**Background**

Hotels, showrooms and public offices want a wheeled humanoid reception robot that comes up to visitors, greets them, shows pages on a screen and points the way. A small builder will make it to order, about 24 a year. Staff are always within sight of it. It is a middle-priced product: cost counts, but so does a clean, friendly look at close range.

**Goals**

- Stand about 1,400 mm high, with a head, two arms and a touch screen of at least 10 inches that a standing adult can read. It speaks, listens and sees.
- Raise either arm forward to the horizontal within 2 s, and turn the head at least 70° each way. The arms carry nothing.
- Drive at 0.5 m/s, climb 1:12 ramps and cross bevelled thresholds 8 mm high. Hold still on such a ramp with the power off.
- Run four hours on a charge at an average of 70 W.
- Notice people, desk tops and stair edges ahead and behind before it reaches them.

**Constraints**

- Pass a doorway of 700 mm clear width with its arms down.
- Weigh no more than 40 kg, so that two people can lift it into a van.
- Stay upright under a push of 50 N at 1,100 mm height from any side.
- Keep drive and wiring covered. Have an emergency stop. Staff must be able to roll it away by hand when it is stopped or switched off, and it must not drive while on its charging lead.
- One person can change the battery with hand tools, without lifting the robot.
- Indoor use on dry, hard floors and short carpet; cleaned with a damp cloth.

## Design

## What the floor and the visitors ask

I budget 33 kg and size the undercarriage for 350 N. A 1:12 ramp then asks 350/12 = 29 N at the tyres. The other hard case is a push: 50 N at 1,100 mm is 55 N m on a base that must stay narrow. People will also pull the arms. Pulled straight sideways, the robot tips over a tyre at 350 × 0.16 = 56 N m, so such a pull on an arm's tip, 640 mm above the floor, can't exceed about 88 N. The tip lies 350 mm from the shoulder's axis, which puts 31 N m into the shoulder.

## Keeping the tyres down without tipping

| Base | Result |
|---|---|
| Two fixed drive wheels 90 behind the middle, one castor ahead | Tips backward at 350 × 90 / 1,100 = 29 N |
| Fixed drive wheels at the middle, castors ahead and behind | At the foot of a ramp the wheels hang 192 × 183 / 375 / 12 = 7.8 mm in the air |
| The same, with the drive wheels in a sprung cradle | Chosen |

Three castors are bolted rigidly to a 6 mm steel base plate: one 192 ahead of the axle, two 183 behind. Both gear motors sit in one cradle, hinged 145 ahead of the axle. At the axle it drops 10 mm and rises almost 11. Two springs press with 9.5 N each, 251 behind the hinge, which gives 2 × 9.5 × 251 / 145 = 33 N at the tyres. The cradle's weight adds about 75 N. Of the resulting 108 N, the ramp needs 29 N as grip, a friction of about 0.3. Foam buffers inside the springs stiffen the rise and resist leaning.

The 160 mm wheels turn at 60 rpm: π × 0.16 × 1 = 0.50 m/s.

## Shoulders that people will pull

An arm screwed straight to a servo horn is the cheapest layout, but it sends 31 N m of side load into an output made to turn with 5.5 N m. So each arm gets a 12 mm shaft in two 6001 bearings, 35 apart. They see 31 / 0.035 = 890 N, against a static rating above 2 kN. The shaft bends at about 180 MPa before any notch; its keyway and groove, and the arm's nylon cap, are still to be worked out. The servo only turns the shaft, through a keyed coupling. Key and clamp hold the arm's hub, so the servo's sensor always knows where the arm is. A steel finger meets rubber-sleeved posts about 5° beyond the working range.

## A neck with wires through it

A servo on the neck's axis would block the way for the eye leads. I put it 60 mm to the side and drive a hollow shaft, bore 12, through two 60-tooth gears of module 1. The leads twist over the shaft's 119 mm length. Two 6804 bearings carry the head, and a pin in an arc slot stops it.

| Axis | Needs | Rated drive |
|---|---|---|
| Each wheel | 29 × 0.08 / 2 = 1.2 N m on the ramp | 8 N m |
| Shoulder | under 5 N × 0.175 m = 0.9 N m, arm level | 1.8 N m |
| Neck | 0.01 kg m² × 10 rad/s² = 0.1 N m | 0.6 N m |

On the wheels, grip gives out before the motor does.

## A frame inside, covers outside

Shells that carry load would save the frame, but each cover taken off would then weaken the robot. Four welded posts of 20 × 20 × 1.5 tube carry the load instead. Even bending singly, they see 50 × 815 / 4 / 399 = 26 MPa at their lowest cross hole, or at most 78 at its edge, against a yield of 235. Chest, back cover and skirt then come off freely.

The skirt's rim ends 60 mm above the floor, but the gear motors reach down to 40, so the skirt alone would leave their lowest 20 mm open. A bent aluminium pan, 2 mm thick, hangs on the motor brackets' bolts and closes the cradle under them. Its underside lies 32 above the floor, which leaves 24 over an 8 mm threshold. Castors aside, the spring bolts' heads hang lowest, at 20, and leave 12.

The screen leans back 25° in a wedge on the chest, its middle about 1,014 above the floor, so it faces a standing reader.

## Shapes for 24 robots a year

Injection tools for a dozen large shells can't pay back at this volume. Hand-laid laminate needs a mould for each shell and much finishing. Sintered nylon needs no tools. The skirt is the exception: it is large and its halves can share one forming tool, used 48 times a year. Its seams lie at the sides, so each half leaves the tool although the skirt narrows and widens again at the hip.

| Pieces | Material | Process and what it asks |
|---|---|---|
| Skirt halves | ABS | Vacuum formed, 4° draft at the sides, holes drilled after |
| Waist, chest, covers, head, arms | PA12 | Sintered, painted; walls mostly 2.5 to 3, open seams to take scatter |
| Visor | acrylic | Formed, then routed |
| Base, cradle, frame, brackets | mild steel S235 | Laser cut, bent; the frame welded from tube and plate |
| Decks, head bracket, cradle pan | aluminium 5052-H32 | Cut and bent, inside radius 1.5 thicknesses |
| Bearing housings, neck shaft and gear, pivot blocks | aluminium 6061-T6 | Turned, hobbed or sawn; both bearing seats of a housing in one chucking |
| Wheel and arm hubs, couplings | steel 11SMnPb30 | Turned, keyways broached |
| Shoulder shafts, pivot pins | steel C45 | Turned; the pins ground |
| Neck pinion | acetal | Hobbed |

Motors, servos, castors, wheels, bearings, converters, display and computer are bought.

## Seeing, stopping and rolling away

Three distance sensors look out under the rim, two ahead and one behind, for feet and stair edges. Two radars at 725 mm look through the waist's nylon wall for desk tops and people, so the paint there must be free of metal.

The stop button on the back cuts wheel and servo power and drops the motor brakes. These hold 2 × 2.5 / 0.08 = 62 N, so from 0.5 m/s the robot stops in about 0.5² / (2 × 62 / 36) = 0.07 m once they have dropped, or 0.14 m down a ramp, if the tyres grip. A release button, fed ahead of the main switch, lifts the brakes while it is held. A bridge in the charging plug disables the wheel drivers.

## Wires, assembly and service

The harness climbs inside the frame and passes the decks in grommets, but for the eye leads, which rise through the neck shaft. The arms need no wires. Leads to the chest and back cover hang in loops, so each can be moved away and unplugged.

Assembly runs upward: base and castors, frame, cradle from below, control panel, waist, shoulder deck with its modules, neck and head, arms, chest, back cover, skirt. The skirt's back half is the battery door: five screws, two straps, the pack's two leads, and the pack lifts over its tray's lip and slides out backward. The cradle comes out downward once its leads, two bolts and two pins are undone.

## Check against the brief

| Target | Verdict |
|---|---|
| 1,400 mm high | Met: 1,399 |
| Screen of 10 inches; speaks, listens, sees | Met: 11.6; two speakers, a microphone and a camera |
| Arm level in 2 s | Met by calculation: 90° at 60°/s = 1.5 s |
| Head 70° each way | Met: 80° |
| 0.5 m/s, 1:12 ramp | Met by calculation on dry floors |
| Hold on the ramp, power off | Met by calculation: 62 N of brake against 29 N, at a friction of about 0.3 |
| Threshold of 8 mm | To be tested: lifting the front castor's 120 N takes 1 J, and the moving robot has 4.5 J |
| Four hours at 70 W | Not shown: a new pack, fully drained, gives 25.6 V × 12 Ah / 70 W = 4.4 h; with early shutdown or an aged pack it may fall short. Fit a larger pack, or ask the buyer at what age less will do |
| Notice people, desks, stairs | To be tested |
| 700 mm doorway | Met: about 575 over the arms |
| 40 kg | Estimated at 33 to 36 kg; to be weighed |
| 50 N push | **Missed**: under 34 N |
| Covered drive and wiring | Met: the rim ends 60 above the floor, and the gear motors, which reach 20 lower, lie in the cradle's pan |
| Emergency stop, no driving on the lead | Met as designed: the button cuts the drive relay, the plug's bridge the drivers; the circuit is to be tested |
| Rolled away by hand | Partly met: only while the battery's protection board is on; the push that turns the 50:1 gearboxes backward is to be worked out |
| Battery change | Met: from behind, with the robot on its wheels |
| Indoor use, damp cloth | Painted shells; cleaning and carpet to be tested |
| Middle price, friendly look | Not costed: parts and hours are to be priced; the look is to be judged on painted shells |

The push fails over the line from a tyre to the front castor, 115 mm from the centre of mass when that castor trails backward: 324 × 115 / 1,100 = 34 N at 33 kg, less what the sprung wheel gives way. Front corner castors would raise the figure, though hardly to 50 N, and would crowd the front of the base. Staff in sight can't catch it as it falls, so I don't accept this.

Nothing watches the sides and there is no bumper, only the drivers' overload signal, so a turn can strike someone unseen. Raised arms reach 350 mm ahead of the shoulders, 110 past the skirt, so the controller lets the robot turn only with both arms down. Also open: the arms sink when power is cut, and how hard they press a hand must be known before release. Square-edged steps need a wedge.

Next steps; the model that follows has none of them yet, and all three hold up its release:

1. Widen base and skirt for a castor at each corner. At 33 kg, or 324 N, every tipping line must lie at least 50 × 1,100 / 324 = 170 mm from the centre of mass however the castors trail, plus what the sprung drive gives way; that, the added weight and the harder pull on the arms are to be worked out.
2. Run a soft contact strip round the rim, standing out past the hanging arms, that cuts wheel power like the stop button, and test how hard a leg is still pressed.
3. Order motor brakes with a hand release, worked from outside the covers, for when an empty pack has shut its board off. How its pull gets from the moving cradle to the outside is to be worked out.

design.py (build123d, millimetres) builds the pieces and their assembly, and ends with product, the parts list, where each made piece names the folder of its shop programs. Its other words: bodies: what moves as one, the first standing still; joins: how the copies of a body hold; joints: a tree, each at 0 in the pose drawn; stops: copies that meet at the end of a range; couples: gears, screws, belts and cables; rolls: how it runs on the floor; springs: their two ends; cables: drawn only; order: each copy with the way it comes from, and how far; show: about six seconds of the product at work; along: threaded on before the wire is fixed; bends: pressed aside as the other moves; yearly: how many are made in a year; spec: the ratings, loads, sizes and flows of such a product; drives: what moves each axis; tools: tool points with their payload. Part 1 of 4:

FILE: design.py
"""A wheeled humanoid reception robot. It faces -y; its left arm is at +x."""

import functools
import math

from build123d import *


LOW = (Align.CENTER, Align.CENTER, Align.MIN)
HIGH = (Align.CENTER, Align.CENTER, Align.MAX)
UP, DOWN, FRONT, BACK, LEFT, RIGHT = (0, 0, 1), (0, 0, -1), (0, -1, 0), (0, 1, 0), (1, 0, 0), (-1, 0, 0)
SIDES = (1, -1)  # left, right


def tan(degrees):
    return math.tan(math.radians(degrees))


def polar(radius, degrees):
    return radius * math.cos(math.radians(degrees)), radius * math.sin(math.radians(degrees))


def grid(across, along, x=0, y=0):
    return [(x + i * across / 2, y + j * along / 2) for i in SIDES for j in SIDES]


def circle_of(pitch, count, start=45):
    return [polar(pitch / 2, start + 360 * k / count) for k in range(count)]


def facing(point, way):
    return Location(Plane(point, z_dir=way))


# ---- Fasteners
PITCH = {2.5: 0.45, 3: 0.5, 4: 0.7, 5: 0.8, 6: 1}
CLEAR = {2.5: 2.7, 3: 3.4, 4: 4.5, 5: 5.5, 6: 6.6}
CAP_HEAD = {2.5: (4.5, 2), 3: (5.5, 2.5), 4: (7, 3), 5: (8.5, 4), 6: (10, 5)}  # ISO 4762: head, key
BUTTON_HEAD = {3: (5.7, 1.65, 2), 4: (7.6, 2.2, 2.5), 5: (9.5, 2.75, 3), 6: (10.5, 3.3, 4)}  # ISO 7380: head, height, key
LOCK_NUT = {5: (8, 4.7, 6.2), 6: (10, 5.2, 7)}  # ISO 7040: flats, hexagon, height
WIDE_WASHER = {4: (12, 1), 5: (15, 1.2)}  # ISO 7093: across, thick
CLINCH = {4: (7.9, 5.4), 5: (8.7, 6.4)}  # body, shank
INSERT_LONG, ARM_INSERT_LONG = {3: 4, 4: 6}, 8
SINK, STANDOFF_D, STANDOFF_H, BREAK = 2.24, 4.2, 8, 0.5
THIN, SHEET, PLATE, BAR = 2, 3, 4, 6  # stock thicknesses
ALU_BEND = 1.5  # inside radius of a bend in 5052-H32, in thicknesses; steel takes 1

SKIRT_WALL, SKIRT_DRAFT, SEAM_GAP = 3, 4, 0.6
# height, half width, half depth at the shield and beside it, half width of the shield and of the front, half length of the side, crown of the facet, corner blend
SKIRT_ROWS = [
    (60, 252, 240, 238, 50, 114, 78, 17, 30),
    (80, 250, 238, 236, 50, 113, 77, 17, 30),
    (100, 248, 236, 234, 50, 112, 76, 17, 30),
    (120, 246, 234, 232, 50, 111, 75, 17, 30),
    (133, 244, 232, 230, 50, 110, 74, 17, 30),
    (141, 239, 227, 225, 50, 109, 73, 17, 30),
    (144, 230, 218, 216, 50, 107, 71, 16, 30),
    (146, 221, 209, 207, 50, 104, 69, 16, 30),
    (152, 216, 204, 202, 50, 102, 68, 16, 32),
    (172, 214, 201, 198, 50, 101, 67, 16, 36),
    (210, 209, 194, 190, 48, 99, 65, 16, 40),
    (255, 201, 182, 178, 46, 96, 62, 15, 40),
    (300, 190, 164, 160, 44, 93, 58, 14, 40),
    (345, 178, 144, 140, 42, 90, 54, 13, 40),
    (385, 167, 126, 122, 40, 87, 50, 12, 40),
    (425, 160, 111, 108, 37, 85, 47, 11, 36),
    (460, 158, 104, 101, 33, 84, 45, 10, 30),
    (490, 160, 105, 100, 29, 85, 45, 9, 22),
    (508, 163, 109, 100, 27, 87, 45, 8, 14),
    (520, 165, 114, 100, 30, 90, 45, 7, 8),
    (538, 168, 114, 101, 46, 95, 45, 6, 8),
    (562, 172, 114, 102, 68, 103, 46, 5, 8),
    (578, 175, 114, 104, 84, 108, 47, 4, 8),
    (588, 176, 114, 105, 94, 111, 47, 4, 8),
    (604, 175, 114, 104, 96, 112, 47, 4, 8),
    (635, 173, 114, 103, 96, 112, 47, 3, 8),
    (658, 172, 114, 103, 96, 112, 47, 3, 8),
    (671, 171, 114, 103, 96, 112, 47, 3, 8),
    (678, 168, 112, 101, 96, 111, 47, 3, 8),
    (680, 162, 107, 96, 95, 109, 46, 2, 8),
    (682, 156, 102, 91, 94, 107, 45, 1, 8),
    (685, 155, 101, 90, 94, 107, 45, 1, 8),
    (690, 155, 101, 90, 94, 107, 45, 1, 8),
    (702, 155, 101, 90, 94, 107, 45, 1, 8),
]
RIM_Z, HIP_Z, HIP_DEEP = SKIRT_ROWS[0][0], 688, SKIRT_ROWS[-9][2]  # the top is trimmed at HIP_Z
RIM_LEAN = math.degrees(math.atan2(SKIRT_ROWS[0][1] - SKIRT_ROWS[1][1], SKIRT_ROWS[1][0] - RIM_Z))
RIM_SCREW_Z = 78
RIM_SIDE_Y, CUSHION_D, CUSHION_FREE, CUSHION_T = 24, 14, 2, 1.65  # screws beside the seams, squeezed rubber washers behind the skirt
STRIP_FROM, STRIP_TO, STRIP_W, STRIP_T = 195, 545, 28, 2.5  # tongue inside each seam
HIP_SCREW_Z, PAD_PITCH, PAD_T, HIP_PITCH = 643, 124, 10, 32
SKIRT_HOLE, PAD_HOLE = 9.5, 8.5  # the middle rim screw locates each half; the others float 2 each way under wide washers
SOCKET_Y, SOCKET_Z, SOCKET_HOLE = -42, 168, 16.2  # charging socket with an M16 x 1 barrel
CLIP_Y, CLIP_Z, CLIP_BASE, CHARGE_LEAD = -28, (265, 400), (14, 2), 5  # clips that keep the socket's lead off the tyre

WALL, SHELL_GAP, BOSS_D, WELL_D, WELL_BOSS = 3, 0.3, 11, 8.5, 13
WAIST_Z, WAIST_TOP, WAIST_DEEP, WAIST_FLAT, WAIST_SIDE, WAIST_R = 660, 880, 96, 92, 43, 22
# height, half width, and how far the front flat widens and comes forward as it blends into the chest
WAIST_ROWS = [(WAIST_Z, 148, 0, 0), (700, 147, 0, 0), (740, 144, 0, 0), (780, 142, 0, 0), (805, 142, 0, 0), (825, 143, 2, 1), (840, 146, 5, 2), (852, 149, 9, 4), (864, 149, 13, 7), (874, 149, 17, 11)]
WAIST_FRONT_Y, WAIST_GAP = -WAIST_DEEP - WAIST_ROWS[-1][3], 1.2
SWITCH_X, SWITCH_Z, SWITCH_HOLE = 26, 770, 22.3  # brake release and main switch, side by side in the small of the back
RADAR, RADAR_PITCH, RADAR_Z, RADAR_OFF = (36, 20), 29, 725, 6  # two radars at desk height look through the waist's wall, ahead and behind
WAIST_LUGS, LUG_T = grid(250, 44), 5
EAR_Z, EAR_W, EAR_FRONT_X, EAR_BACK_X = 890, 16, 58, 74
CHEST_HALF, CHEST_TOP, CHEST_LOW, CHEST_R = 155, 1104, 838, 7
CHEST_BACK, CHEST_SPLIT, COVER_GAP = 105, 40, 1.2  # the seam to the back cover takes up what three sintered shells scatter
BROW_Y, NOSE_Z, SCREEN_LEAN, BELLY_SLOPE = -112, 926, 25, 30
NOSE_Y = BROW_Y - (CHEST_TOP - NOSE_Z) * tan(SCREEN_LEAN)
BELLY_Y = NOSE_Y + (NOSE_Z - CHEST_LOW) / tan(BELLY_SLOPE)
CHEST_SIDE = [(BROW_Y, CHEST_TOP), (NOSE_Y, NOSE_Z), (BELLY_Y, CHEST_LOW), (-BELLY_Y, CHEST_LOW), (CHEST_BACK, 874), (CHEST_BACK, 1070), (80, CHEST_TOP)]
CHEST_FRONT = [(CHEST_HALF, CHEST_TOP + 20), (CHEST_HALF, 858), (124, CHEST_LOW - 20)]
CHEST_SCREW_Z, CHEST_SCREW_X, COVER_SCREW_X, FLOAT_HOLE, COVER_WELL, COVER_BOSS = 1054, 144, 110, 6.5, 14.5, 19
SIDE_WINDOW, SIDE_WINDOW_Y, PEG_Z, PEG_D, SLIDE_GAP = (945, 1050), -46, (905, 1075), 5, 1.6
SCREEN_W, SCREEN_H, SCREEN_DOWN, CAMERA_D, CAMERA_UP = 270, 153, 23, 16, 8.5
# The 11.6 inch display lies in a rebate behind the window.
# Its border is 8 above, 11 at the sides and 16 below, at the driver's edge
DISPLAY_W, DISPLAY_H, DISPLAY_ABOVE, SCREEN_LIP, SCREEN_T = 278, 168, 3.5, 1.5, 11
DISPLAY_Y = (SCREEN_H - DISPLAY_H) / 2 + DISPLAY_ABOVE
CLAMP_X, CLAMP_Y, CLAMP_W, CAMERA_DEEP, CAMERA_PITCH, CAMERA_BARREL = 145, 44, 16, 14, 30, 8
FOAM_X, FOAM_W, FOAM_FREE, FOAM_T = 131, 15, 3, 2  # the clamps seat on their bosses, and press the display's rim through squeezed foam pads
CLAMP_DEEP = SCREEN_T + FOAM_T
MIC_AT, MIC_D, MIC_H = (-60, -85), 9.7, 4.5
STOP_Z, STOP_HOLE, SPEAKER_X, SPEAKER_Z, SPEAKER_W, SPEAKER_PITCH, SPEAKER_OFF = 1005, 22.3, 35, 934, 66, 53, 7
SPEAKER_DUCT, GRILLE_HOLE = (56, 62), 5
SHOULDER_X, SHOULDER_Z, SHOULDER_DROOP = 217, 991, 5
WING_TOP, WING_LOW, WING_FLAT, WING_ROOT, WING_RIDGE, WING_R = 1046, 928, 54, 100, 168, 14
COLLAR_D, COLLAR_LOW, COLLAR_TOP = 135, CHEST_TOP + 0.8, 1134.5
COLLAR_SCREWS, NECK_SLOT = grid(56, 60), 38  # the collar's legs, and half the width of their slot in the chest
HEAD_Z, HEAD_FOOT, HEAD_WALL, HEAD_YAW = 1137, 70, 2.5, 22
HEAD_EGG = [(76, 1167), (88, 1181), (100, 1199), (104, 1218), (101, 1250), (95, 1280), (86, 1310), (73, 1340), (57, 1365), (35, 1387), (0, 1399)]  # radius, height
VISOR, VISOR_T, VISOR_R = [(0, 1389), (25, 1380), (48, 1358), (65, 1328), (76, 1290), (81, 1255), (82, 1221)], 2, 9  # half width, height
HEAD_SPLIT, HEAD_BAR_Z, HEAD_SCREW_X, HEAD_BACK_Z = 33, (1185, 1252), 24, (1216, 1282)
# y and height of the two lines between which the visor's ledge runs inside the wall
LEDGE_FRONT, LEDGE_BACK = [(-66, VISOR[-1][1] + 6), (-40, 1362), (-42, HEAD_EGG[-1][1])], [(-52, VISOR[-1][1] - 3), (-16, HEAD_EGG[-1][1])]
VISOR_RIM_BREAK = 1.5  # the rim round the visor is blunted, as sintered nylon forms no edge under 0.8 thick
EYE_X, EYE_Z, EYE_W, EYE_H = 31, 1304, 40, 24
EYE_BOARD, EYE_PITCH, EYE_Y, EYE_STEM, HOOD_LONG, PCB = (48, 38), 31, -42, (10, 32), 14, 1.6
EYE_SCREW_Z = (EYE_Z - 10, EYE_Z + 10)
ARM_OFF, CAP_W, CAP_R, CAP_LOW, CAP_EDGE, ARM_WALL = 43, 48, 39, -57, 7, 2.5
BLADE_ROWS = [(CAP_LOW, 54, 70, 13), (-72, 56, 72, 14), (-125, 53, 67, 15), (-195, 45, 56, 14), (-268, 34, 42, 11), (-350, 22, 28, 8)]  # height, width, depth, corner
SPIGOT = (36, 54, 12)
CAP_HUB_WALL, CAP_BOSS_BLEND = 6, 4  # the cap's wall on the hub's side carries the arm and blends into the boss

# ---- Base
TRACK, WHEEL_D, WHEEL_W = 320, 160, 24
AXLE_Z = WHEEL_D / 2
BASE_Z, BASE_QUARTER, BASE_R = 70, [(236, 66), (181, 164), (112, 226)], 60
BASE_TOP = BASE_Z + BAR
GEARHEAD, GEARHEAD_X, GEARHEAD_PCD, GEARHEAD_PILOT, GEARHEAD_LONG, MOTOR_LONG, BRAKE_D, BRAKE_LONG = 80, 128, 94, 34, 45, 55, 56, 25
AXLE_D, AXLE_STEP, AXLE_END, KEY, KEY_LONG, KEY_AT = 10, 6, 32, 3, 16, 19  # DIN 6885 key
HUB_FLANGE, HUB_FLANGE_T, HUB_FACE, HUB_END, HUB_PILOT, HUB_PCD, WEB_T, HUB_WASHER = 56, 8, 24, 33, 24, 42, 5, 18  # from the gearhead's face
MOUNT_HALF, MOUNT_EAR, MOUNT_REACH = 45, (50, 90), 28
MOUNT_BOLTS = [(GEARHEAD_X - 18, side * y) for side in SIDES for y in (60, 80)]
CASTOR_D, CASTOR_W, CASTOR_PLATE, CASTOR_PITCH, CASTOR_TRAIL = 50, 20, 60, 48, 23
FRONT_CASTOR_Y, REAR_CASTOR_X, REAR_CASTOR_Y = -192, 95, 183
# The base stands on three rigid castors. Both drives lie in a cradle that its weight and two soft springs press to the floor with about 108 N,
# which leaves 242 N on the castors to keep the body level. The tyres drop 10 at the foot of a ramp, and rise 10 on a sill against two foam buffers.
# These damp the cradle and resist a sideways lean; at that rise the tyres carry 330 N, still less than the robot's weight
CRADLE_GAP, CRADLE_HALF, YOKE_FRONT, BAR_BACK, RELIEF = 12, 123, -128, 121, 6
CRADLE_Z = BASE_Z - CRADLE_GAP - PLATE  # the yoke lies on the motor brackets' feet, the bar under them
SPRING_Z = CRADLE_Z - PLATE
CRADLE_BAR_Z = SPRING_Z - PLATE
PIVOT_Y, PIVOT_Z, PIVOT_D, PIVOT_EAR, BUSH_D, BUSH_FLANGE, END_PLAY = -145, 40, 8, 9, 12, 2, 0.5
BLOCK, BLOCK_PITCH, BLOCK_THREAD, PIN_GROOVE = (36, 25, 40), 20, 10, (6, 0.8)
BLOCK_X = CRADLE_HALF - PLATE - END_PLAY - BUSH_FLANGE - BLOCK[0] / 2
SPRING_Y, SPRING_D, SPRING_WIRE, SPRING_FITTED, SPRING_FREE, SPRING_COILS = 106, 26, 1.6, 60, 90, 14
POST_D, POST_HOLE, POST_LONG, POST_HEAD, POST_HEAD_T = 11, 15, 82, 20, 2
BUFFER_BORE, BUFFER_D, LUG_D = 11.5, 21, 30
LUG_Z = SPRING_Z + SPRING_FITTED
PAN_Z = AXLE_Z - MOUNT_HALF - 1 - THIN  # the pan's floor passes 1 under the motor brackets
RIM_T, RIM_W, RIM_LEG, RIM_FOOT, RIM_BOLTS = 2.5, 34, 17, 25, [(-18, 9), (-18, -9)]
NOSE_W, NOSE_FORK, NOSE_BOLTS = 96, (-11, 32), [(-18, 40), (-18, -40)]
SENSOR_SPOTS = [(78, -190, 10), (-78, -190, -10), (0, 200, 180)]  # x, y and heading of the sensors that look out under the rim
SENSOR, SENSOR_PITCH, SENSOR_DIP, SENSOR_AT, SENSOR_FOOT, SENSOR_BOLTS, CHIMNEY = (28, 16), 21, 20, (-16, -13), (50, 20), [(18, 0), (-18, 0)], (12, 16)
DRIVER, DRIVER_X, DRIVER_Y, DRIVER_PITCH = (56, 96, 24), 32, 142, 86

# ---- Frame and electrics
TUBE, TUBE_WALL, TUBE_HOLE, FRAME_X, FRAME_Y, FOOT_LAND, FOOT_BOLT_X = 20, 1.5, 8.1, 80, 70, 7, 45
POST_Z, DECK_Z = BASE_TOP + BAR, 1036
DECK_TOP = DECK_Z + PLATE
TRAY_Z, CROSS_RAIL_Z, RAIL_HOLE_Y = 156, 560, 35
WAIST_DECK_Z = WAIST_Z - SHEET
BATTERY, BATTERY_Y, TRAY_LIP, STRAP_W, STRAP_T, STRAP_Y = (128, 176, 95), 18, 16, 25, 1.5, 32
GROMMET_X, DECK_GROMMET_X, GROMMET_HOLE, GROMMET_BORE = 42, -70, 32, 26
TIE_BAND, TIE_ROOM, EYE_TIE_ROOM, RISER_TIE_Z, DRIVER_TIE_Z, EYE_TIE_Y = (3.6, 1.1), 4.2, 1.6, 790, 225, 2  # cable ties: band, room for the cables, places
CONTROL_Z, COMPUTER_Z, PANEL_EDGE = (285, 525), (920, 1000), 12
CONTROLLER, CONTROLLER_Z, CONTROLLER_PITCH = (132, 108), 480, (122, 98)
CONVERTER, CONVERTER_Z, CONVERTER_X, CONVERTER_PITCH = (32, 54, 20), 378, (-44, 0, 44), 66
POWER_Z, RELAY_X, BUS_X, FUSE_X, RELAY_TAB, EAR_PITCH = 298, -54, -6, (36, 58), 22, 44
RELAY, FUSE, BUS, BUS_PITCH = (28, 28, 25), (16, 34, 22), (60, 34, 16), (7, 11)
PI, PI_AT, PI_HOLES = (56, 85), (38, 963), grid(49, 58, 0, 10)  # Raspberry Pi hole pattern
AMP, AMP_AT, AMP_HOLES = (30, 44), (-50, 965), [(0, 18), (0, -18)]
CONTROLLER_PLUGS = {"left servo": (-44, 45), "neck servo": (-28, 45), "right servo": (-12, 45), "left eye": (4, 45), "right eye": (15, 45), "stop": (31, 45), "rear sensor": (47, 45),
                    "release": (29, 33), "rear radar": (55, 33), "front radar": (55, 21), "servo supply": (-55, 12),
                    "left sensor": (-55, -14), "right sensor": (55, -14), "left brake": (-56, -33), "right brake": (56, -33),
                    "left driver": (-46, -45), "relay": (-30, -45), "supply": (-18, -45), "bars": (4, -45), "charger": (28, -45), "right driver": (47, -45)}
MODULE_AT, EYE_PLUG = (-20, 3), (-15, -12)  # the microcontroller module's middle; the plug behind an eye board
PLUG_HIGH, POWER_PLUG_HIGH, POWER_PLUG_PITCH = 6, 12, 5.08
DECK_HALF, DECK_DEEP, DECK_WING, DECK_LIP = 150, 90, 168, 28

# ---- Shoulder, along its axis from the shell's face outward
SHAFT_D, SEAT_TIGHT, SEAT_RELIEF, SLIP, CENTRE_HOLE = 12, 0.01, 0.2, 0.03, 4
SHOULDER_BEARING, SHOULDER_SEATS = (12, 28, 8, 17.1), (-14, -49)  # 6001
HOUSING_D, HOUSING_FLANGE, HOUSING_PILOT, HOUSING_LIP, FLANGE_AT, FLANGE_T = 46, 64, 36, 24, -51, 8
WING_PCD, WING_THREAD, FELT_D, FELT_SQUEEZE = 37, 9, 27, 0.12
TIE_R, TIE_ANGLES, TIE_LONG, TIE_D, SLEEVE_D = 26, (5, 175, 215, 325), 35, 8, 12
TIES = [polar(TIE_R, a) for a in TIE_ANGLES]
BRACKET_BACK = FLANGE_AT - PLATE
SERVO_PLATE_AT = BRACKET_BACK - TIE_LONG - PLATE
# case length, width, over the ears, ear thickness, hole pitches, case above and below the ears, axis from the end, horn face, horn, its pilot and hole circle
BIG_SERVO = dict(long=65, wide=30, ears=83, ear_t=4, pitch=(17.8, 75), up=15, down=33, end=16.5, face=25, horn=30, pilot=12, pcd=24.5)
SMALL_SERVO = dict(long=40.4, wide=20, ears=54.5, ear_t=2.5, pitch=(10, 49.5), up=10, down=26.7, end=10.1, face=16.5, horn=20, pilot=7, pcd=14)
HORN_AT = SERVO_PLATE_AT - BIG_SERVO["ear_t"] + BIG_SERVO["face"]
COUPLING_D, COUPLING_FLANGE, COUPLING_END = 18, 32, -53
SHAFT_KEY, SHAFT_KEY_LONG, SHAFT_KEY_AT, SHAFT_KEY_DEEP, SHOULDER_KEYWAY = 4, 10, -61, 2.5, SHAFT_D / 2 + 1.8  # DIN 6885
HUB_KEY_LONG, HUB_KEY_AT = 16, 12  # DIN 6885, in line with the coupling's key
FINGER_DISC, FINGER_W, FINGER_REACH, FINGER_ROOT, FINGER_AT = 39, 6, 29, 5, HORN_AT + PLATE + BAR / 2
SHAFT_ENDS, SHAFT_COLLAR, COLLAR_END = (-68, 22), 15, 1.5
ARM_HUB_D, SLIT, CROSS_SLIT_AT, PINCH_AT, PINCH_OFF, PINCH_SEAT, PINCH_WELL, PINCH_GROOVE = 22, 1, 14.5, 8, 7, 5, 6, (10.6, 3.6)
ARM_FLANGE, ARM_PCD, CAP_FACE = 44, 33, ARM_OFF - CAP_W / 2
BRACKET_W, BRACKET_BOLTS, BRACKET_FOOT = 80, grid(21, 56, 142.5), 124
ARM_RANGE = (-30, 90)

# ---- Neck, upward from its plate
NECK_Z, NECK_RANGE = DECK_TOP + PLATE, 80
NECK_BEARING, NECK_SEATS = (20, 32, 7, 23.8), (0, 42)  # 6804
NECK_HOUSING, NECK_HIGH, NECK_FLANGE_T, NECK_LIP, NECK_PCD = 40, 53, 7, 29.5, 52
NECK_BORE, NECK_COLLAR, NECK_FLANGE, NECK_PILOT, NECK_TOP, NECK_TOP_T = 12, 23, 44, 18, 94, 8
DOG_D, DOG_LONG, DOG_HOLE = 3.5, 2.5, 3.6  # the point of an ISO 4028 M5 set screw
MODULE, TEETH, BACKLASH, GEAR_W, GEAR_HUB, GEAR_HUB_H = 1, 60, 0.1, 8, 32, 9
GEAR_TOP = SMALL_SERVO["ear_t"] - SMALL_SERVO["face"]
GEAR_LOW, SET_SCREW_AT, PINION_X = GEAR_TOP - GEAR_W, GEAR_TOP + 4, MODULE * TEETH
STOP_R, STOP_SLOT, STOP_PIN, STOP_SEAT, OVERRUN = 23, 5.5, (5, 30), 4.98, 5
NECK_SCREWS, NECK_WINDOW = [(30, 45), (30, -45)], (-35, 99, 70)
HEAD_BRACKET_W, HEAD_BRACKET_TOE, HEAD_BRACKET_TOP, HEAD_PCD, NECK_FELT = 68, -24, 1325, 33, 54

# ---- Where the modules stand
DRIVES = [Rot(0, 0, turn) * Location(Plane((GEARHEAD_X, 0, AXLE_Z), x_dir=UP, z_dir=LEFT)) for turn in (0, 180)]
SHOULDERS = [Rot(0, 0, turn) * Pos(SHOULDER_X, 0, SHOULDER_Z) * Rot(0, SHOULDER_DROOP, 0) * Location(Plane((0, 0, 0), x_dir=BACK, z_dir=LEFT)) for turn in (0, 180)]
ARMS = [shoulder * Pos(0, 0, ARM_OFF) * Location(Plane((0, 0, 0), x_dir=BACK, z_dir=LEFT)).inverse() for shoulder in SHOULDERS]
NECK = Pos(0, 0, NECK_Z)
HEAD = Rot(0, 0, HEAD_YAW)
SCREEN = Location((0, BROW_Y, CHEST_TOP), (90 - SCREEN_LEAN, 0, 0)) * Pos(0, -SCREEN_DOWN - SCREEN_H / 2, 0)
PANEL = Location(Plane((0, -FRAME_Y - TUBE / 2, 0), x_dir=RIGHT, z_dir=BACK))
RADARS = [Rot(0, 0, turn) * Location(Plane((0, WALL + RADAR_OFF - WAIST_DEEP, RADAR_Z), x_dir=RIGHT, z_dir=BACK)) for turn in (0, 180)]
RADAR_SCREWS = [(side * RADAR_PITCH / 2, 0) for side in SIDES]
POSTS = grid(2 * FRAME_X, 2 * FRAME_Y)
CAMERA_Y = SCREEN_H / 2 + CAMERA_UP
CLAMP_SCREWS = grid(2 * CLAMP_X, 2 * CLAMP_Y)
SPEAKER_SCREWS = [p for side in SIDES for p in grid(SPEAKER_PITCH, SPEAKER_PITCH, side * SPEAKER_X, SPEAKER_Z)]
HEAD_SCREWS = [(side * HEAD_SCREW_X, z) for z in HEAD_BAR_Z for side in SIDES]
HEAD_BACK_SCREWS = [(side * HEAD_SCREW_X, z) for z in HEAD_BACK_Z for side in SIDES]
EYE_SCREWS = [(side * EYE_X, EYE_Z + up * EYE_PITCH / 2) for side in SIDES for up in SIDES]
COVER_SCREWS = [(side * x, y, z) for x, y, z in ((COVER_SCREW_X, DECK_DEEP, CHEST_SCREW_Z), (EAR_BACK_X, WAIST_DEEP, EAR_Z)) for side in SIDES]
REAR_CASTOR_BOLTS = [p for side in SIDES for p in grid(CASTOR_PITCH, CASTOR_PITCH, side * REAR_CASTOR_X, REAR_CASTOR_Y)]
FRONT_CASTOR_BOLTS = grid(CASTOR_PITCH, CASTOR_PITCH, 0, FRONT_CASTOR_Y)
SPRINGS = [(side * FRAME_X, SPRING_Y) for side in SIDES]
SENSOR_MOUNTS = [Pos(x, y, BASE_Z) * Rot(0, 0, heading) for x, y, heading in SENSOR_SPOTS]
SENSOR_SEAT = Location((0, *SENSOR_AT), (90 + SENSOR_DIP, 0, 0))
SENSOR_SCREWS = [(side * SENSOR_PITCH / 2, 0) for side in SIDES]
MOTOR_BOLTS = [(side * x, y) for side in SIDES for x, y in MOUNT_BOLTS]
FOOT_BOLTS = grid(2 * FOOT_BOLT_X, 2 * FRAME_Y)
BLOCK_BOLTS = [(side * BLOCK_X + end * BLOCK_PITCH / 2, PIVOT_Y) for side in SIDES for end in SIDES]
DRIVER_SCREWS = grid(2 * DRIVER_X, DRIVER_PITCH, 0, DRIVER_Y)
WAIST_BOLTS = grid(2 * FRAME_X, 2 * RAIL_HOLE_Y)
SHOULDER_BOLTS = [(side * x, y) for side in SIDES for x, y in BRACKET_BOLTS]
CONTROLLER_POSTS = grid(*CONTROLLER_PITCH, 0, CONTROLLER_Z)
CONVERTER_SCREWS = [(x, CONVERTER_Z + end * CONVERTER_PITCH / 2) for x in CONVERTER_X for end in SIDES]
UNIT_SCREWS = [*CONVERTER_SCREWS, (RELAY_X, POWER_Z + RELAY_TAB), *[(x, POWER_Z + end * EAR_PITCH / 2) for x in (BUS_X, *FUSE_X) for end in SIDES]]
PI_POSTS = [(PI_AT[0] + x, PI_AT[1] + y) for x, y in PI_HOLES]
AMP_POSTS = [(AMP_AT[0] + x, AMP_AT[1] + y) for x, y in AMP_HOLES]


# ---- Features that many pieces share; each works on the part that is being built
def rod(at, way, d, long, mode=Mode.ADD):
    with Locations(facing(at, way)):
        Cylinder(d / 2, long, align=LOW, mode=mode)


def bore(at, way, d, deep):
    rod(at, way, d, deep, Mode.SUBTRACT)


def block(x, y, z, mode=Mode.ADD):
    with Locations((sum(x) / 2, sum(y) / 2, sum(z) / 2)):
        Box(abs(x[1] - x[0]), abs(y[1] - y[0]), abs(z[1] - z[0]), mode=mode)


def through(points, d):
    for x, y in points:
        bore((x, y, -2000), UP, d, 4000)


def tapped(at, way, size, deep):
    """A blind thread, with the tap drill three pitches deeper."""
    bore(at, way, size, deep)
    bore(at, way, size - PITCH[size], deep + 3 * PITCH[size])


def insert_seat(at, way, size, long=0):
    long = long or INSERT_LONG[size]
    bore(at, way, size + 1, long)
    bore(at, way, CLEAR[size], long + 3)


def countersunk(at, way, size, deep):
    bore(at, way, CLEAR[size], deep)
    with Locations(facing(at, way)):
        Cone(SINK * size / 2, CLEAR[size] / 2, (SINK * size - CLEAR[size]) / 2, align=LOW, mode=Mode.SUBTRACT)


def turned(outline):
    """A sketch of (diameter, z) corners, to revolve about z."""
    with BuildSketch(Plane.XZ) as half:
        Polygon(*[(d / 2, z) for d, z in outline], align=None)
    return half.sketch


def folded(plane, line, t, bend=1):
    """The section of a sheet of thickness t on the left of a line, with an inside radius of bend thicknesses at each corner."""
    line = [Vector(*p) for p in line]
    lefts = [(q - p).normalized().rotate(Axis.Z, 90) for p, q in zip(line, line[1:])]
    other = [p + (a + b) * (t / (1 + a.dot(b))) for p, a, b in zip(line, lefts[:1] + lefts, lefts + lefts[-1:])]
    with BuildSketch(plane) as section:
        Polygon(*line, *other[::-1], align=None)
        for p, q, a, b in zip(line[1:], other[1:], lefts, lefts[1:]):
            for corner, radius in zip((q, p) if a.cross(b).Z > 0 else (p, q), (bend * t, (bend + 1) * t)):
                fillet(section.vertices().sort_by_distance(corner)[0], radius)
    return section.sketch


def rounded(plane, corners, radius):
    with BuildSketch(plane) as outline:
        Polygon(*corners, align=None)
        fillet(outline.vertices(), radius)
    return outline.sketch


def mirrored(half):
    return [*half, *[(-x, y) for x, y in half[::-1]]]


def quartered(quarter):
    return mirrored([*[(x, -y) for x, y in quarter[::-1]], *quarter])


def window(x, y, radius):
    extrude(rounded(Plane.XY, [(x[0], y[0]), (x[1], y[0]), (x[1], y[1]), (x[0], y[1])], radius), amount=2000, both=True, mode=Mode.SUBTRACT)


# ---- The skin: outer bodies from which the shells are cut
def eased(rows, steps=2):
    """Rows along the smooth curve that the given rows steer."""
    rows = [[2 * a - b for a, b in zip(rows[0], rows[1])], *rows, [2 * a - b for a, b in zip(rows[-1], rows[-2])]]
    out = []
    for k in range(len(rows) - 3):
        for i in range(steps + (k == len(rows) - 4)):
            t = i / steps
            shares = ((1 - t) ** 3, 3 * t**3 - 6 * t**2 + 4, -3 * t**3 + 3 * t**2 + 3 * t + 1, t**3)
            out.append([sum(s * v for s, v in zip(shares, column)) / 6 for column in zip(*rows[k:k + 4])])
    return out


def skirt_poles(row):
    """Steering points of the front half of one section, from the left seam round to the right one."""
    z, wide, shield_y, front_y, shield, front, side, crown, blend = row
    a, b = Vector(wide - side * tan(SKIRT_DRAFT), -side, z), Vector(front, -front_y, z)
    corners = [Vector(wide, 0, z), a, (a + b) / 2 + (b - a).normalized().cross(Vector(DOWN)) * crown, b, Vector(shield, -shield_y, z), Vector(0, -shield_y, z)]
    poles = corners[:1]
    for p, q in zip(corners, corners[1:]):
        run = (q - p) / math.hypot(4, (q - p).length / blend)
        poles += [p + run, q - run]
    return poles + [Vector(-p.X, p.Y, z) for p in reversed(poles)]


@functools.cache
def skirt_net(wall):
    """The steering points of all sections, drawn in by wall square to the surface."""
    net, out = [skirt_poles(row) for row in eased(SKIRT_ROWS)], []
    for k, poles in enumerate(net):
        below, above = net[max(k - 1, 0)], net[min(k + 1, len(net) - 1)]
        outward = [(poles[min(i + 1, len(poles) - 1)] - poles[max(i - 1, 0)]).normalized().cross(Vector(DOWN)) for i in range(len(poles))]
        slopes = [(q - p).dot(n) / (q.Z - p.Z) for p, q, n in zip(below, above, outward)]
        mean = sum(slopes) / len(slopes)
        rise = wall * mean / math.hypot(1, mean) + bool(wall) * ((k == len(net) - 1) - (k == 0))
        out.append([p + n * (s * rise - wall * math.hypot(1, s)) + Vector(0, 0, rise) for p, n, s in zip(poles, outward, slopes)])
    return out


def skirt_section(poles, end_y):
    """A closed half section whose ends run on to y = end_y."""
    first, last = (p + (p - q) * ((end_y - p.Y) / (p.Y - q.Y)) for p, q in (poles[:2], poles[:-3:-1]))
    knots = [0] * 3 + list(range(len(poles) - 2)) + [len(poles) - 3] * 3
    return Wire([Edge.make_bspline([first, *poles[1:-1], last], knots, 3), Edge.make_line(last, first)])


@functools.cache
def skirt_body(wall=0):
    """The front half of the skirt, solid; with wall, the room inside it, which runs past rim, top and seam."""
    return Solid.make_loft([skirt_section(poles, 1 if wall else -SEAM_GAP) for poles in skirt_net(wall)])


@functools.cache
def skirt_half():
    return skirt_body().split(Plane.XY.offset(HIP_Z), Keep.BOTTOM).cut(skirt_body(SKIRT_WALL))


@functools.cache
def on_skirt(start, way):
    """The place on the outside of the front half that a line from inside meets; z points out of the skin."""
    skin = skirt_body().faces().sort_by(SortBy.AREA)[-1]
    point, normal = skin.find_intersection_points(Axis(start, way))[-1]
    return Location(Plane(point, x_dir=Vector(UP).cross(normal), z_dir=normal))


def nose_spot():
    """The rim screw in the middle of one half."""
    return on_skirt((0, 0, RIM_SCREW_Z), FRONT)


def seam_spots():
    """The rim screws of one half beside its seams."""
    return [on_skirt((0, -RIM_SIDE_Y, RIM_SCREW_Z), (side, 0, 0)) for side in SIDES]


def hip_spots():
    return [facing((side * HIP_PITCH / 2, -HIP_DEEP, HIP_SCREW_Z), FRONT) for side in SIDES]


def socket_spot():
    return on_skirt((0, SOCKET_Y, SOCKET_Z), RIGHT)


def bracket_places(spots):
    """Where the brackets stand that carry these rim screws, of the front half and of the back half."""
    seats = [Plane(Rot(0, 0, turn) * spot * Pos(0, 0, -SKIRT_WALL - CUSHION_T)) for turn in (0, 180) for spot in spots]
    return [Location(Plane((s.origin.X, s.origin.Y, BASE_Z), x_dir=(s.z_dir.X, s.z_dir.Y, 0), z_dir=UP)) for s in seats]


def rim_bolt_places():
    return [place * Pos(x, y, -RIM_T) * Rot(180, 0, 0) for spots, bolts in (([nose_spot()], NOSE_BOLTS), (seam_spots(), RIM_BOLTS)) for place in bracket_places(spots) for x, y in bolts]


def waist_outline(z, half, wider, forward, grow=0):
    with BuildSketch(Plane.XY.offset(z)) as outline:
        Polygon(*mirrored([(WAIST_FLAT + wider, -WAIST_DEEP - forward), (half, -WAIST_SIDE), (half, WAIST_SIDE), (WAIST_FLAT, WAIST_DEEP)]), align=None)
        if grow:
            offset(amount=grow, kind=Kind.INTERSECTION)
        fillet(outline.vertices(), WAIST_R + grow)
    return outline.sketch


@functools.cache
def waist_body(wall=0, top=WAIST_TOP):
    with BuildPart() as waist:
        loft([waist_outline(*row, -wall) for row in [*WAIST_ROWS, (top, *WAIST_ROWS[-1][1:])]], ruled=True)
    return waist.part


def between_views(views, wall):
    """What lies inside outlines seen from several sides, each drawn in by wall."""
    with BuildPart() as common:
        for k, (plane, corners) in enumerate(views):
            with BuildSketch(plane):
                Polygon(*corners, align=None)
                if wall:
                    offset(amount=-wall, kind=Kind.INTERSECTION)
            extrude(amount=1500, both=True, mode=Mode.INTERSECT if k else Mode.ADD)
    return common.part


@functools.cache
def chest_body(wall=0):
    faceted = between_views([(Plane.YZ, CHEST_SIDE), (Plane.XZ, mirrored(CHEST_FRONT))], wall)
    return faceted.fillet(CHEST_R - wall, faceted.edges())


@functools.cache
def chest_shell():
    with BuildPart() as shell:
        add(chest_body())
        add(chest_body(WALL), mode=Mode.SUBTRACT)
        add(waist_body(-WAIST_GAP, EAR_Z), mode=Mode.SUBTRACT)
    return shell.part


@functools.cache
def wing_body(wall=0):
    root = CHEST_HALF - 30
    face = [(SHOULDER_X + (z - SHOULDER_Z) * tan(SHOULDER_DROOP), z) for z in (WING_TOP, WING_LOW)]
    front = [(root, CHEST_TOP - 1), (WING_RIDGE, CHEST_TOP - 1), *face, (root, 828)]
    plan = [(root, -WING_ROOT - 23), (SHOULDER_X + 13, 8 - WING_FLAT), (SHOULDER_X + 13, WING_FLAT - 8), (root, WING_ROOT + 19)]
    side = [(-150, CHEST_TOP + 20), (-150, 906), (0, 819), (150, 908), (150, 1000), (58, CHEST_TOP + 20)]
    faceted = between_views([(Plane.XZ, front), (Plane.XY, plan), (Plane.YZ, side)], wall)
    return faceted.fillet(WING_R - wall, [e for e in faceted.edges() if e.center().X > root + 8])


@functools.cache
def head_body(wall=0):
    egg = Edge.make_spline([Vector(*p) for p in HEAD_EGG], [Vector(1, 1.1), Vector(-1, 0)])
    points = [egg @ (k / 24) + (egg % (k / 24)).rotate(Axis.Z, 90) * wall for k in range(25)]
    with BuildPart() as head:
        with BuildSketch(Plane.YZ):
            with BuildLine():
                Spline(points, tangents=[egg % 0, egg % 1])
                foot = (HEAD_FOOT - wall, HEAD_Z - bool(wall))
                Polyline(points[-1], (0, foot[1]), foot, points[0])
            make_face()
        revolve(axis=Axis.Z)
    return head.part


def visor_outline(grow=0):
    with BuildSketch(Plane.XZ) as outline:
        with BuildLine():
            arch = Spline([(-x, z) for x, z in VISOR[:0:-1]] + VISOR)
            Line(arch @ 1, arch @ 0)
        make_face()
        fillet(outline.vertices(), VISOR_R)
        if grow:
            offset(amount=grow)
    return outline.sketch


def visor_prism(grow=0):
    with BuildPart() as prism:
        extrude(visor_outline(grow), amount=120, dir=FRONT)
    return prism.part


def cap_body(wall=0, low=CAP_LOW):
    with BuildPart() as cap:
        with BuildSketch(Plane.YZ):
            Circle(CAP_R - wall)
            Rectangle(2 * (CAP_R - wall), -low, align=(Align.CENTER, Align.MAX))
        extrude(amount=CAP_W / 2 - wall, both=True)
        fillet([e for e in cap.edges() if abs(e.center().X) > 1 and e.center().Z > low + 1], CAP_EDGE - wall)
    return cap.part


def blade_body(wall=0):
    with BuildPart() as blade:
        for k, (z, wide, deep, radius) in enumerate(BLADE_ROWS):
            with BuildSketch(Plane.XY.offset(z + wall * ((k == len(BLADE_ROWS) - 1) - (k == 0)))):
                RectangleRounded(wide - 2 * wall, deep - 2 * wall, radius - wall)
        loft()
    return blade.part


# ---- Shells
def make_skirt_front():
    with BuildPart() as skirt:
        add(skirt_half())
        for spots, d in (([nose_spot()], CLEAR[5]), (seam_spots(), SKIRT_HOLE), ([socket_spot()], SOCKET_HOLE)):
            with Locations(*spots):
                Cylinder(d / 2, 4 * SKIRT_WALL, mode=Mode.SUBTRACT)
    return skirt.part


def make_skirt_back():
    """Formed on the same tool as the front half; it carries no leads, and comes off to reach the battery."""
    with BuildPart() as skirt:
        add(skirt_half())
        for spots, d in (([nose_spot()], CLEAR[5]), (seam_spots() + hip_spots(), SKIRT_HOLE)):
            with Locations(*spots):
                Cylinder(d / 2, 4 * SKIRT_WALL, mode=Mode.SUBTRACT)
    return skirt.part


def make_seam_strip():
    with BuildPart() as strip:
        for seam in [poles[0] for poles in skirt_net(SKIRT_WALL + 0.1) if STRIP_FROM < poles[0].Z < STRIP_TO]:
            edge = seam.X - STRIP_W / 2 * tan(SKIRT_DRAFT) - 0.05
            with BuildSketch(Plane.XY.offset(seam.Z)):
                Polygon((edge, -STRIP_W / 2), (seam.X, 0), (edge, STRIP_W / 2), (edge - STRIP_T, STRIP_W / 2), (edge - STRIP_T, -STRIP_W / 2), align=None)
        loft()
    return strip.part


def make_skirt_pad():
    """Its glued face falls away at the ends, as the skirt does."""
    half = PAD_PITCH / 2 + 8
    with BuildPart() as pad:
        with BuildSketch():
            Polygon(*mirrored([(half - 30, -PAD_T / 2), (half, SHELL_GAP - PAD_T / 2), (half, PAD_T / 2)]), align=None)
        extrude(amount=8, both=True)
        for side in SIDES:
            insert_seat((side * PAD_PITCH / 2, PAD_T / 2, 0), FRONT, 4)
    return pad.part


def make_waist():
    with BuildPart() as waist:
        add(waist_body())
        add(waist_body(WALL), mode=Mode.SUBTRACT)
        for x, y in WAIST_LUGS:
            block((x - math.copysign(8, x), math.copysign(WAIST_ROWS[0][1] - 1, x)), (y - 8, y + 8), (WAIST_Z, WAIST_Z + LUG_T))
            bore((x, y, WAIST_Z), UP, CLEAR[4], LUG_T)
        for side in SIDES:
            x = side * EAR_FRONT_X
            block((x - EAR_W / 2, x + EAR_W / 2), (WAIST_FRONT_Y, WAIST_FRONT_Y + WALL), (WAIST_TOP, EAR_Z + EAR_W / 2))
            bore((x, WAIST_FRONT_Y, EAR_Z), BACK, FLOAT_HOLE, WALL)
            x = side * EAR_BACK_X
            block((x - EAR_W / 2, x + EAR_W / 2), (WAIST_DEEP - PAD_T, WAIST_DEEP), (WAIST_TOP - WALL, EAR_Z + EAR_W / 2))
            insert_seat((x, WAIST_DEEP, EAR_Z), FRONT, 4)
            bore((side * SWITCH_X, WAIST_DEEP, SWITCH_Z), FRONT, SWITCH_HOLE, WALL)
        for seat in map(Plane, RADARS):
            for x, y in RADAR_SCREWS:
                rod(seat.from_local_coords((x, y, 0)), -seat.z_dir, 6, RADAR_OFF + 1)
                bore(seat.from_local_coords((x, y, 0)), -seat.z_dir, 1.7, RADAR_OFF)
    return waist.part


def make_chest():
    """After four screws it slides off forward, past waist, shoulders and neck."""
    glass = Plane(SCREEN)
    inward, at = -glass.z_dir, lambda x, y, z: glass.from_local_coords((x, y, z))
    with BuildPart() as bosses:
        for side in SIDES:
            block((side * (DISPLAY_W + 1) / 2, side * CHEST_HALF), (-DECK_DEEP - 12, -DECK_DEEP), (CHEST_SCREW_Z - BOSS_D / 2, CHEST_SCREW_Z + BOSS_D / 2))
            rod((side * EAR_FRONT_X, WAIST_FRONT_Y, EAR_Z), FRONT, BOSS_D, 50)
            rod(at(side * CAMERA_PITCH / 2, CAMERA_Y, 0), inward, 6, CAMERA_DEEP)
        for x, y in CLAMP_SCREWS:
            with Locations(SCREEN * Pos(x + math.copysign(3, x), y, 0)):
                Box(16, 10, CLAMP_DEEP, align=HIGH)
        rod((*MIC_AT, CHEST_TOP), DOWN, MIC_D + 4, WALL + MIC_H)
        add(chest_body(WALL / 2), mode=Mode.INTERSECT)
    with BuildPart() as chest:
        add(chest_shell())
        add(bosses.part)
        split(bisect_by=Plane.XZ.offset(-CHEST_SPLIT))
        block((-WAIST_ROWS[-1][1] - WAIST_GAP, WAIST_ROWS[-1][1] + WAIST_GAP), (0, CHEST_SPLIT), (CHEST_LOW, WAIST_TOP), Mode.SUBTRACT)
        with BuildSketch(glass):  # window for the screen, and the camera's notch
            Rectangle(SCREEN_W + 2 * SHELL_GAP, SCREEN_H + 2 * SHELL_GAP)
            with Locations((0, CAMERA_Y)):
                Circle(CAMERA_D / 2 + SHELL_GAP)
                Rectangle(0.7 * CAMERA_D, CAMERA_UP + 1, align=(Align.CENTER, Align.MAX))
        extrude(amount=-WALL, mode=Mode.SUBTRACT)
        with BuildSketch(glass.offset(-SCREEN_LIP)):  # the rebate that locates the display
            with Locations((0, DISPLAY_Y)):
                Rectangle(DISPLAY_W + 2 * SHELL_GAP, DISPLAY_H + 2 * SHELL_GAP)
        extrude(amount=-WALL, mode=Mode.SUBTRACT)
        extrude(rounded(Plane.YZ, [(SIDE_WINDOW_Y, SIDE_WINDOW[0]), (CHEST_BACK, SIDE_WINDOW[0]), (CHEST_BACK, SIDE_WINDOW[1]), (SIDE_WINDOW_Y, SIDE_WINDOW[1])], 6), amount=200, both=True, mode=Mode.SUBTRACT)
        extrude(rounded(Plane.XY.offset(CHEST_TOP), mirrored([(NECK_SLOT, -NECK_SLOT - 2), (NECK_SLOT, CHEST_BACK)]), 10), amount=WALL, dir=DOWN, mode=Mode.SUBTRACT)
        with BuildSketch(Plane.YZ):  # slots for the shoulder shells' pegs
            for z in PEG_Z:
                SlotCenterPoint((CHEST_SPLIT, z), (0, z), PEG_D + 2 * SLIDE_GAP)
        extrude(amount=200, both=True, mode=Mode.SUBTRACT)
        for side in SIDES:
            insert_seat((side * CHEST_SCREW_X, -DECK_DEEP, CHEST_SCREW_Z), FRONT, 4)
            insert_seat((side * EAR_FRONT_X, WAIST_FRONT_Y, EAR_Z), FRONT, 4)
            bore(at(side * CAMERA_PITCH / 2, CAMERA_Y, -CAMERA_DEEP), -inward, 1.7, 7)
        for x, y in CLAMP_SCREWS:
            insert_seat(at(x, y, -CLAMP_DEEP), -inward, 3)
        bore((*MIC_AT, CHEST_TOP), DOWN, 2.5, WALL)
        bore((*MIC_AT, CHEST_TOP - WALL), DOWN, MIC_D + 0.2, MIC_H)
    return chest.part


def make_back_cover():
    inside = CHEST_BACK - WALL
    with BuildPart() as cover:
        add(chest_shell())
        split(bisect_by=Plane.XZ.offset(-CHEST_SPLIT - COVER_GAP), keep=Keep.BOTTOM)
        for x, y, z in COVER_SCREWS:
            rod((x, y, z), BACK, COVER_BOSS, inside - y + 1)
            bore((x, y, z), BACK, FLOAT_HOLE, WALL)
            bore((x, y + WALL, z), BACK, COVER_WELL, CHEST_BACK - y)
        for side in SIDES:  # a duct seals each speaker's rim to its grille
            rod((side * SPEAKER_X, inside - SPEAKER_OFF, SPEAKER_Z), BACK, SPEAKER_DUCT[1], SPEAKER_OFF + 1)
            bore((side * SPEAKER_X, inside - SPEAKER_OFF, SPEAKER_Z), BACK, SPEAKER_DUCT[0], SPEAKER_OFF)
        for x, z in SPEAKER_SCREWS:
            rod((x, inside - SPEAKER_OFF, z), BACK, 7, SPEAKER_OFF + 1)
            bore((x, inside - SPEAKER_OFF, z), BACK, 2.3, SPEAKER_OFF + 1.5)
        with BuildSketch(Plane.XZ.offset(-CHEST_BACK)):  # speaker grilles, and the stop button's hole
            with Locations(*[(side * SPEAKER_X, SPEAKER_Z) for side in SIDES]):
                for radius, count in ((0, 1), (8, 6), (16, 12), (24, 18)):
                    with PolarLocations(radius, count):
                        Circle(GRILLE_HOLE / 2)
            with Locations((0, STOP_Z)):
                Circle(STOP_HOLE / 2)
        extrude(amount=WALL, mode=Mode.SUBTRACT)
    return cover.part

@functools.cache
def make_left_shoulder_shell():
    face = Plane(SHOULDERS[0])
    with BuildPart() as bosses:
        for z in PEG_Z:
            rod((CHEST_HALF - 1, 0, z), LEFT, BOSS_D, 60)
        add(wing_body(WALL / 2), mode=Mode.INTERSECT)
    with BuildPart() as shell:
        add(wing_body())
        add(wing_body(WALL), mode=Mode.SUBTRACT)
        add(bosses.part)
        split(bisect_by=Plane.YZ.offset(CHEST_HALF + SLIDE_GAP))
        for z in PEG_Z:
            rod((CHEST_HALF + SLIDE_GAP, 0, z), RIGHT, PEG_D, WALL + SLIDE_GAP + 1)
        bore(face.origin, -face.z_dir, FELT_D, WALL + 1)
        for x, y in circle_of(WING_PCD, 3, 90):
            countersunk(face.from_local_coords((x, y, 0)), -face.z_dir, 3, WALL + 1)
    return shell.part


def make_right_shoulder_shell():
    with BuildPart() as shell:
        add(make_left_shoulder_shell())
        mirror(about=Plane.YZ, mode=Mode.REPLACE)
    return shell.part


def make_collar():
    """It stands on the neck plate on four hollow legs, clear of the chest."""
    high, foot = COLLAR_TOP - COLLAR_LOW, NECK_Z - COLLAR_LOW
    with BuildPart() as collar:
        revolve(turned([(COLLAR_D, 0), (COLLAR_D, high - 1), (COLLAR_D - 2, high), (NECK_FELT, high), (NECK_FELT, high - SHEET), (NECK_FLANGE + 2, high - SHEET), (NECK_FLANGE + 2, high - SHEET - 2),
                        (NECK_FELT + 6, high - SHEET - 2), (NECK_FELT + 10, high - WALL), (COLLAR_D - 2 * WALL, high - WALL), (COLLAR_D - 2 * WALL, 0)]), Axis.Z)
        for x, y in COLLAR_SCREWS:
            rod((x, y, foot), UP, WELL_BOSS, high - foot)
            bore((x, y, foot + WALL), UP, WELL_D, high - foot)
        through(COLLAR_SCREWS, CLEAR[4])
    return collar.part


def make_head_front():
    bed = VISOR_T + 0.1
    with BuildPart() as bars:  # each reaches in from one wall; the eyes' leads pass between them
        for x, z in HEAD_SCREWS:
            block((x - math.copysign(BOSS_D / 2, x), math.copysign(110, x)), (HEAD_SPLIT - SHEET - PAD_T, HEAD_SPLIT - SHEET), (z - BOSS_D / 2, z + BOSS_D / 2))
        add(head_body(1), mode=Mode.INTERSECT)
    with BuildPart() as ledge:  # the visor is bonded on this; both its edges are blunt steps across the wall
        with BuildSketch(Plane.YZ):
            Polygon(*LEDGE_BACK, *LEDGE_FRONT[::-1], (-120, LEDGE_FRONT[0][1]), (-120, LEDGE_BACK[0][1]), align=None)
        extrude(amount=120, both=True)
        add(head_body(bed), mode=Mode.INTERSECT)
        add(head_body(bed + 2), mode=Mode.SUBTRACT)
    with BuildPart() as head:
        add(head_body())
        add(head_body(HEAD_WALL), mode=Mode.SUBTRACT)
        add(visor_prism(SHELL_GAP), mode=Mode.SUBTRACT)
        chamfer(head.faces().sort_by(SortBy.AREA)[-1].inner_wires()[0].edges(), VISOR_RIM_BREAK)
        add(ledge.part)
        add(bars.part)
        split(bisect_by=Plane.XZ.offset(-HEAD_SPLIT))
        for x, z in HEAD_SCREWS:
            insert_seat((x, HEAD_SPLIT - SHEET, z), FRONT, 4)
    return head.part


def make_head_back():
    with BuildPart() as wells:
        for x, z in HEAD_BACK_SCREWS:
            rod((x, HEAD_SPLIT, z), BACK, WELL_BOSS, 80)
        add(head_body(1), mode=Mode.INTERSECT)
    with BuildPart() as head:
        add(head_body())
        add(head_body(HEAD_WALL), mode=Mode.SUBTRACT)
        split(bisect_by=Plane.XZ.offset(-HEAD_SPLIT - 0.1), keep=Keep.BOTTOM)
        add(wells.part)
        for x, z in HEAD_BACK_SCREWS:
            bore((x, HEAD_SPLIT, z), BACK, CLEAR[4], WALL)
            bore((x, HEAD_SPLIT + WALL, z), BACK, WELL_D, 80)
    return head.part


def make_visor():
    with BuildPart() as visor:
        add(head_body())
        add(head_body(VISOR_T), mode=Mode.SUBTRACT)
        add(visor_prism(), mode=Mode.INTERSECT)
    return visor.part


def eye_outline(grow):
    """An eye: flat above, round below."""
    with BuildSketch() as eye:
        with Locations((0, EYE_H / 2 - 2)):
            Ellipse(EYE_W / 2 + grow, EYE_H - 2 + grow)
            with Locations((0, 2 + grow)):
                Rectangle(2 * EYE_W, EYE_H + 10, align=(Align.CENTER, Align.MIN), mode=Mode.SUBTRACT)
    return eye.sketch


def make_eye_carrier():
    back = HEAD_SPLIT - SHEET
    with BuildPart() as carrier:
        with BuildSketch(Plane.XZ.offset(-EYE_Y)):
            with Locations((0, EYE_Z)):
                RectangleRounded(2 * EYE_X + EYE_BOARD[0], EYE_BOARD[1] + 2, 8)
        extrude(amount=WALL + 2)
        with BuildSketch(Plane.XZ.offset(-EYE_Y)):  # the stem
            with Locations((0, EYE_Z)):
                RectangleRounded(*EYE_STEM, 2)
        extrude(amount=EYE_Y - back)
        for grow, mode in ((1.5, Mode.ADD), (0, Mode.SUBTRACT)):  # a hood round each eye
            for side in SIDES:
                extrude(Plane((side * EYE_X, EYE_Y, EYE_Z), x_dir=LEFT, z_dir=FRONT) * eye_outline(grow), amount=HOOD_LONG, mode=mode)
        for x, z in EYE_SCREWS:
            bore((x, EYE_Y, z), FRONT, 1.7, HOOD_LONG)
        for z in EYE_SCREW_Z:
            insert_seat((0, back, z), FRONT, 4)
    return carrier.part


def make_arm_cap():
    hollow = cap_body(ARM_WALL, CAP_LOW + SPIGOT[2])
    with BuildPart() as cap:
        add(cap_body())
        add(hollow & Pos(X=CAP_HUB_WALL - ARM_WALL) * hollow, mode=Mode.SUBTRACT)
        rod((1 - CAP_W / 2, 0, 0), LEFT, ARM_FLANGE + 6, 13)
        fillet(cap.edges(Select.NEW), CAP_BOSS_BLEND)
        bore((-CAP_W / 2, 0, 0), LEFT, ARM_FLANGE + SHELL_GAP, PLATE)
        bore((-CAP_W / 2, 0, 0), LEFT, 20, 14)
        for y, z in circle_of(ARM_PCD, 4):
            insert_seat((PLATE - CAP_W / 2, y, z), LEFT, 4, ARM_INSERT_LONG)
        with BuildSketch(Plane.XY.offset(CAP_LOW)):
            RectangleRounded(*SPIGOT[:2], 6)
        extrude(amount=SPIGOT[2], mode=Mode.SUBTRACT)
    return cap.part


def make_arm_blade():
    with BuildPart() as blade:
        add(blade_body())
        fillet(blade.faces().sort_by(Axis.Z)[0].edges(), 4)
        add(blade_body(ARM_WALL), mode=Mode.SUBTRACT)
        with BuildSketch(Plane.XY.offset(CAP_LOW)):
            RectangleRounded(SPIGOT[0] - SHELL_GAP, SPIGOT[1] - SHELL_GAP, 6)
        extrude(amount=SPIGOT[2])
        chamfer(blade.faces().sort_by(Axis.Z)[-1].edges(), 1)
        with BuildSketch(Plane.XY.offset(CAP_LOW - ARM_WALL)):
            RectangleRounded(SPIGOT[0] - 2 * WALL, SPIGOT[1] - 2 * WALL, 3)
        extrude(amount=SPIGOT[2] + ARM_WALL, mode=Mode.SUBTRACT)
    return blade.part


# ---- Base
def make_base_plate():
    with BuildPart() as plate:
        extrude(rounded(Plane.XY, quartered(BASE_QUARTER), BASE_R), amount=BAR, dir=UP)
        inner, outer, bay, wheel_bay = GEARHEAD_X - MOUNT_REACH - 2, TRACK / 2 + WHEEL_W - 4, MOUNT_HALF + 3, MOUNT_EAR[1] + 5
        extrude(rounded(Plane.XY, quartered([(outer, wheel_bay), (inner, wheel_bay), (inner, bay)]), 4), amount=BAR, dir=UP, mode=Mode.SUBTRACT)  # the drives' bay
        through(FRONT_CASTOR_BOLTS + REAR_CASTOR_BOLTS + BLOCK_BOLTS, CLEAR[6])
        through(SPRINGS, SPRING_D + 6)
        for x, y in FOOT_BOLTS:
            countersunk((x, y, 0), UP, 6, BAR)
        through([(x, y) for x, y, _ in SENSOR_SPOTS], CHIMNEY[1] + 0.5)
        through([tuple(p.position)[:2] for p in rim_bolt_places()], 5)
        through(DRIVER_SCREWS + [tuple((mount * Pos(x, y)).position)[:2] for mount in SENSOR_MOUNTS for x, y in SENSOR_BOLTS], 4)
    return plate.part


def rim_screw_seat():
    return Plane((0, 0, nose_spot().position.Z - (SKIRT_WALL + CUSHION_T) * polar(1, RIM_LEAN)[1] - BASE_Z), z_dir=(polar(1, RIM_LEAN)[0], 0, polar(1, RIM_LEAN)[1]))


def rim_angle(wide, bolts):
    seat = rim_screw_seat()
    leg = [((seat.origin.Z - z) * tan(RIM_LEAN), z) for z in (-RIM_T, RIM_LEG)]
    with BuildPart() as bracket:
        extrude(folded(Plane.XZ, [(-RIM_FOOT, -RIM_T), *leg], RIM_T), amount=wide / 2, both=True)
        through(bolts, CLEAR[5])
        bore(seat.origin, -seat.z_dir, CLINCH[5][1], RIM_T)
    return bracket.part


def make_rim_bracket():
    return rim_angle(RIM_W, RIM_BOLTS)


def make_nose_bracket():
    """Its foot is forked: round the front castor, and at the back round the rear sensor."""
    with BuildPart() as bracket:
        add(rim_angle(NOSE_W, NOSE_BOLTS))
        window((-2 * RIM_FOOT, NOSE_FORK[0]), (-NOSE_FORK[1], NOSE_FORK[1]), 3)
    return bracket.part


def make_sensor_mount():
    """It hangs under z = 0 and looks toward -y; its chimney locates it in the base plate and sleeves the lead."""
    seat, back = Plane(SENSOR_SEAT), -CHIMNEY[0] / 2 - 1
    front, low = lambda z: SENSOR_AT[0] + (SENSOR_AT[1] - z) * tan(SENSOR_DIP), SENSOR_AT[1] - SENSOR[1] / 2
    with BuildPart() as mount:
        with BuildSketch():
            RectangleRounded(*SENSOR_FOOT, 5)
        extrude(amount=-WALL)
        with BuildSketch(Plane.YZ):
            Polygon((back, 0), (front(0), 0), (front(low), low), (back, low), align=None)
        extrude(amount=SENSOR[0] / 2, both=True)
        rod((0, 0, 0), UP, CHIMNEY[1], BAR + 2)
        chamfer(mount.edges().group_by(Axis.Z)[-1], BREAK)
        through([(0, 0)], CHIMNEY[0])
        through(SENSOR_BOLTS, CLEAR[4])
        with BuildSketch(seat):  # the window for the plug
            RectangleRounded(CHIMNEY[0], 7, 1)
        extrude(amount=-CHIMNEY[0], mode=Mode.SUBTRACT)
        for x, y in SENSOR_SCREWS:
            bore(seat.from_local_coords((x, y, 0)), -seat.z_dir, 1.7, 7)
    return mount.part


def make_motor_bracket():
    """Its origin is the middle of the gearhead's face; the wheel lies toward +x. Its feet carry the cradle's yoke and bar."""
    foot, (ear_in, ear_out) = CRADLE_Z - PLATE - AXLE_Z, MOUNT_EAR
    with BuildPart() as bracket:
        extrude(folded(Plane.XZ, [(-MOUNT_REACH, foot), (PLATE, foot), (PLATE, MOUNT_HALF)], PLATE), amount=ear_out, both=True)
        extrude(rounded(Plane.YZ, mirrored([(ear_out, foot - 10), (ear_out, 22), (MOUNT_HALF + 10, MOUNT_HALF)]), 6), amount=50, both=True, mode=Mode.INTERSECT)
        extrude(rounded(Plane.YZ, mirrored([(ear_in, foot - 10), (ear_in, foot + 2 * PLATE + 5)]), 2), amount=50, both=True, mode=Mode.SUBTRACT)
        extrude(rounded(Plane.YZ, mirrored([(MOUNT_HALF, -MOUNT_HALF), (MOUNT_HALF, 30)]), 6), amount=PLATE, dir=LEFT)
        bore((0, 0, 0), LEFT, GEARHEAD_PILOT + 0.3, PLATE)
        for y, z in circle_of(GEARHEAD_PCD, 4):
            bore((0, y, z), LEFT, CLEAR[5], PLATE)
        through([(x - GEARHEAD_X, y) for x, y in MOUNT_BOLTS], CLEAR[6])
    return bracket.part
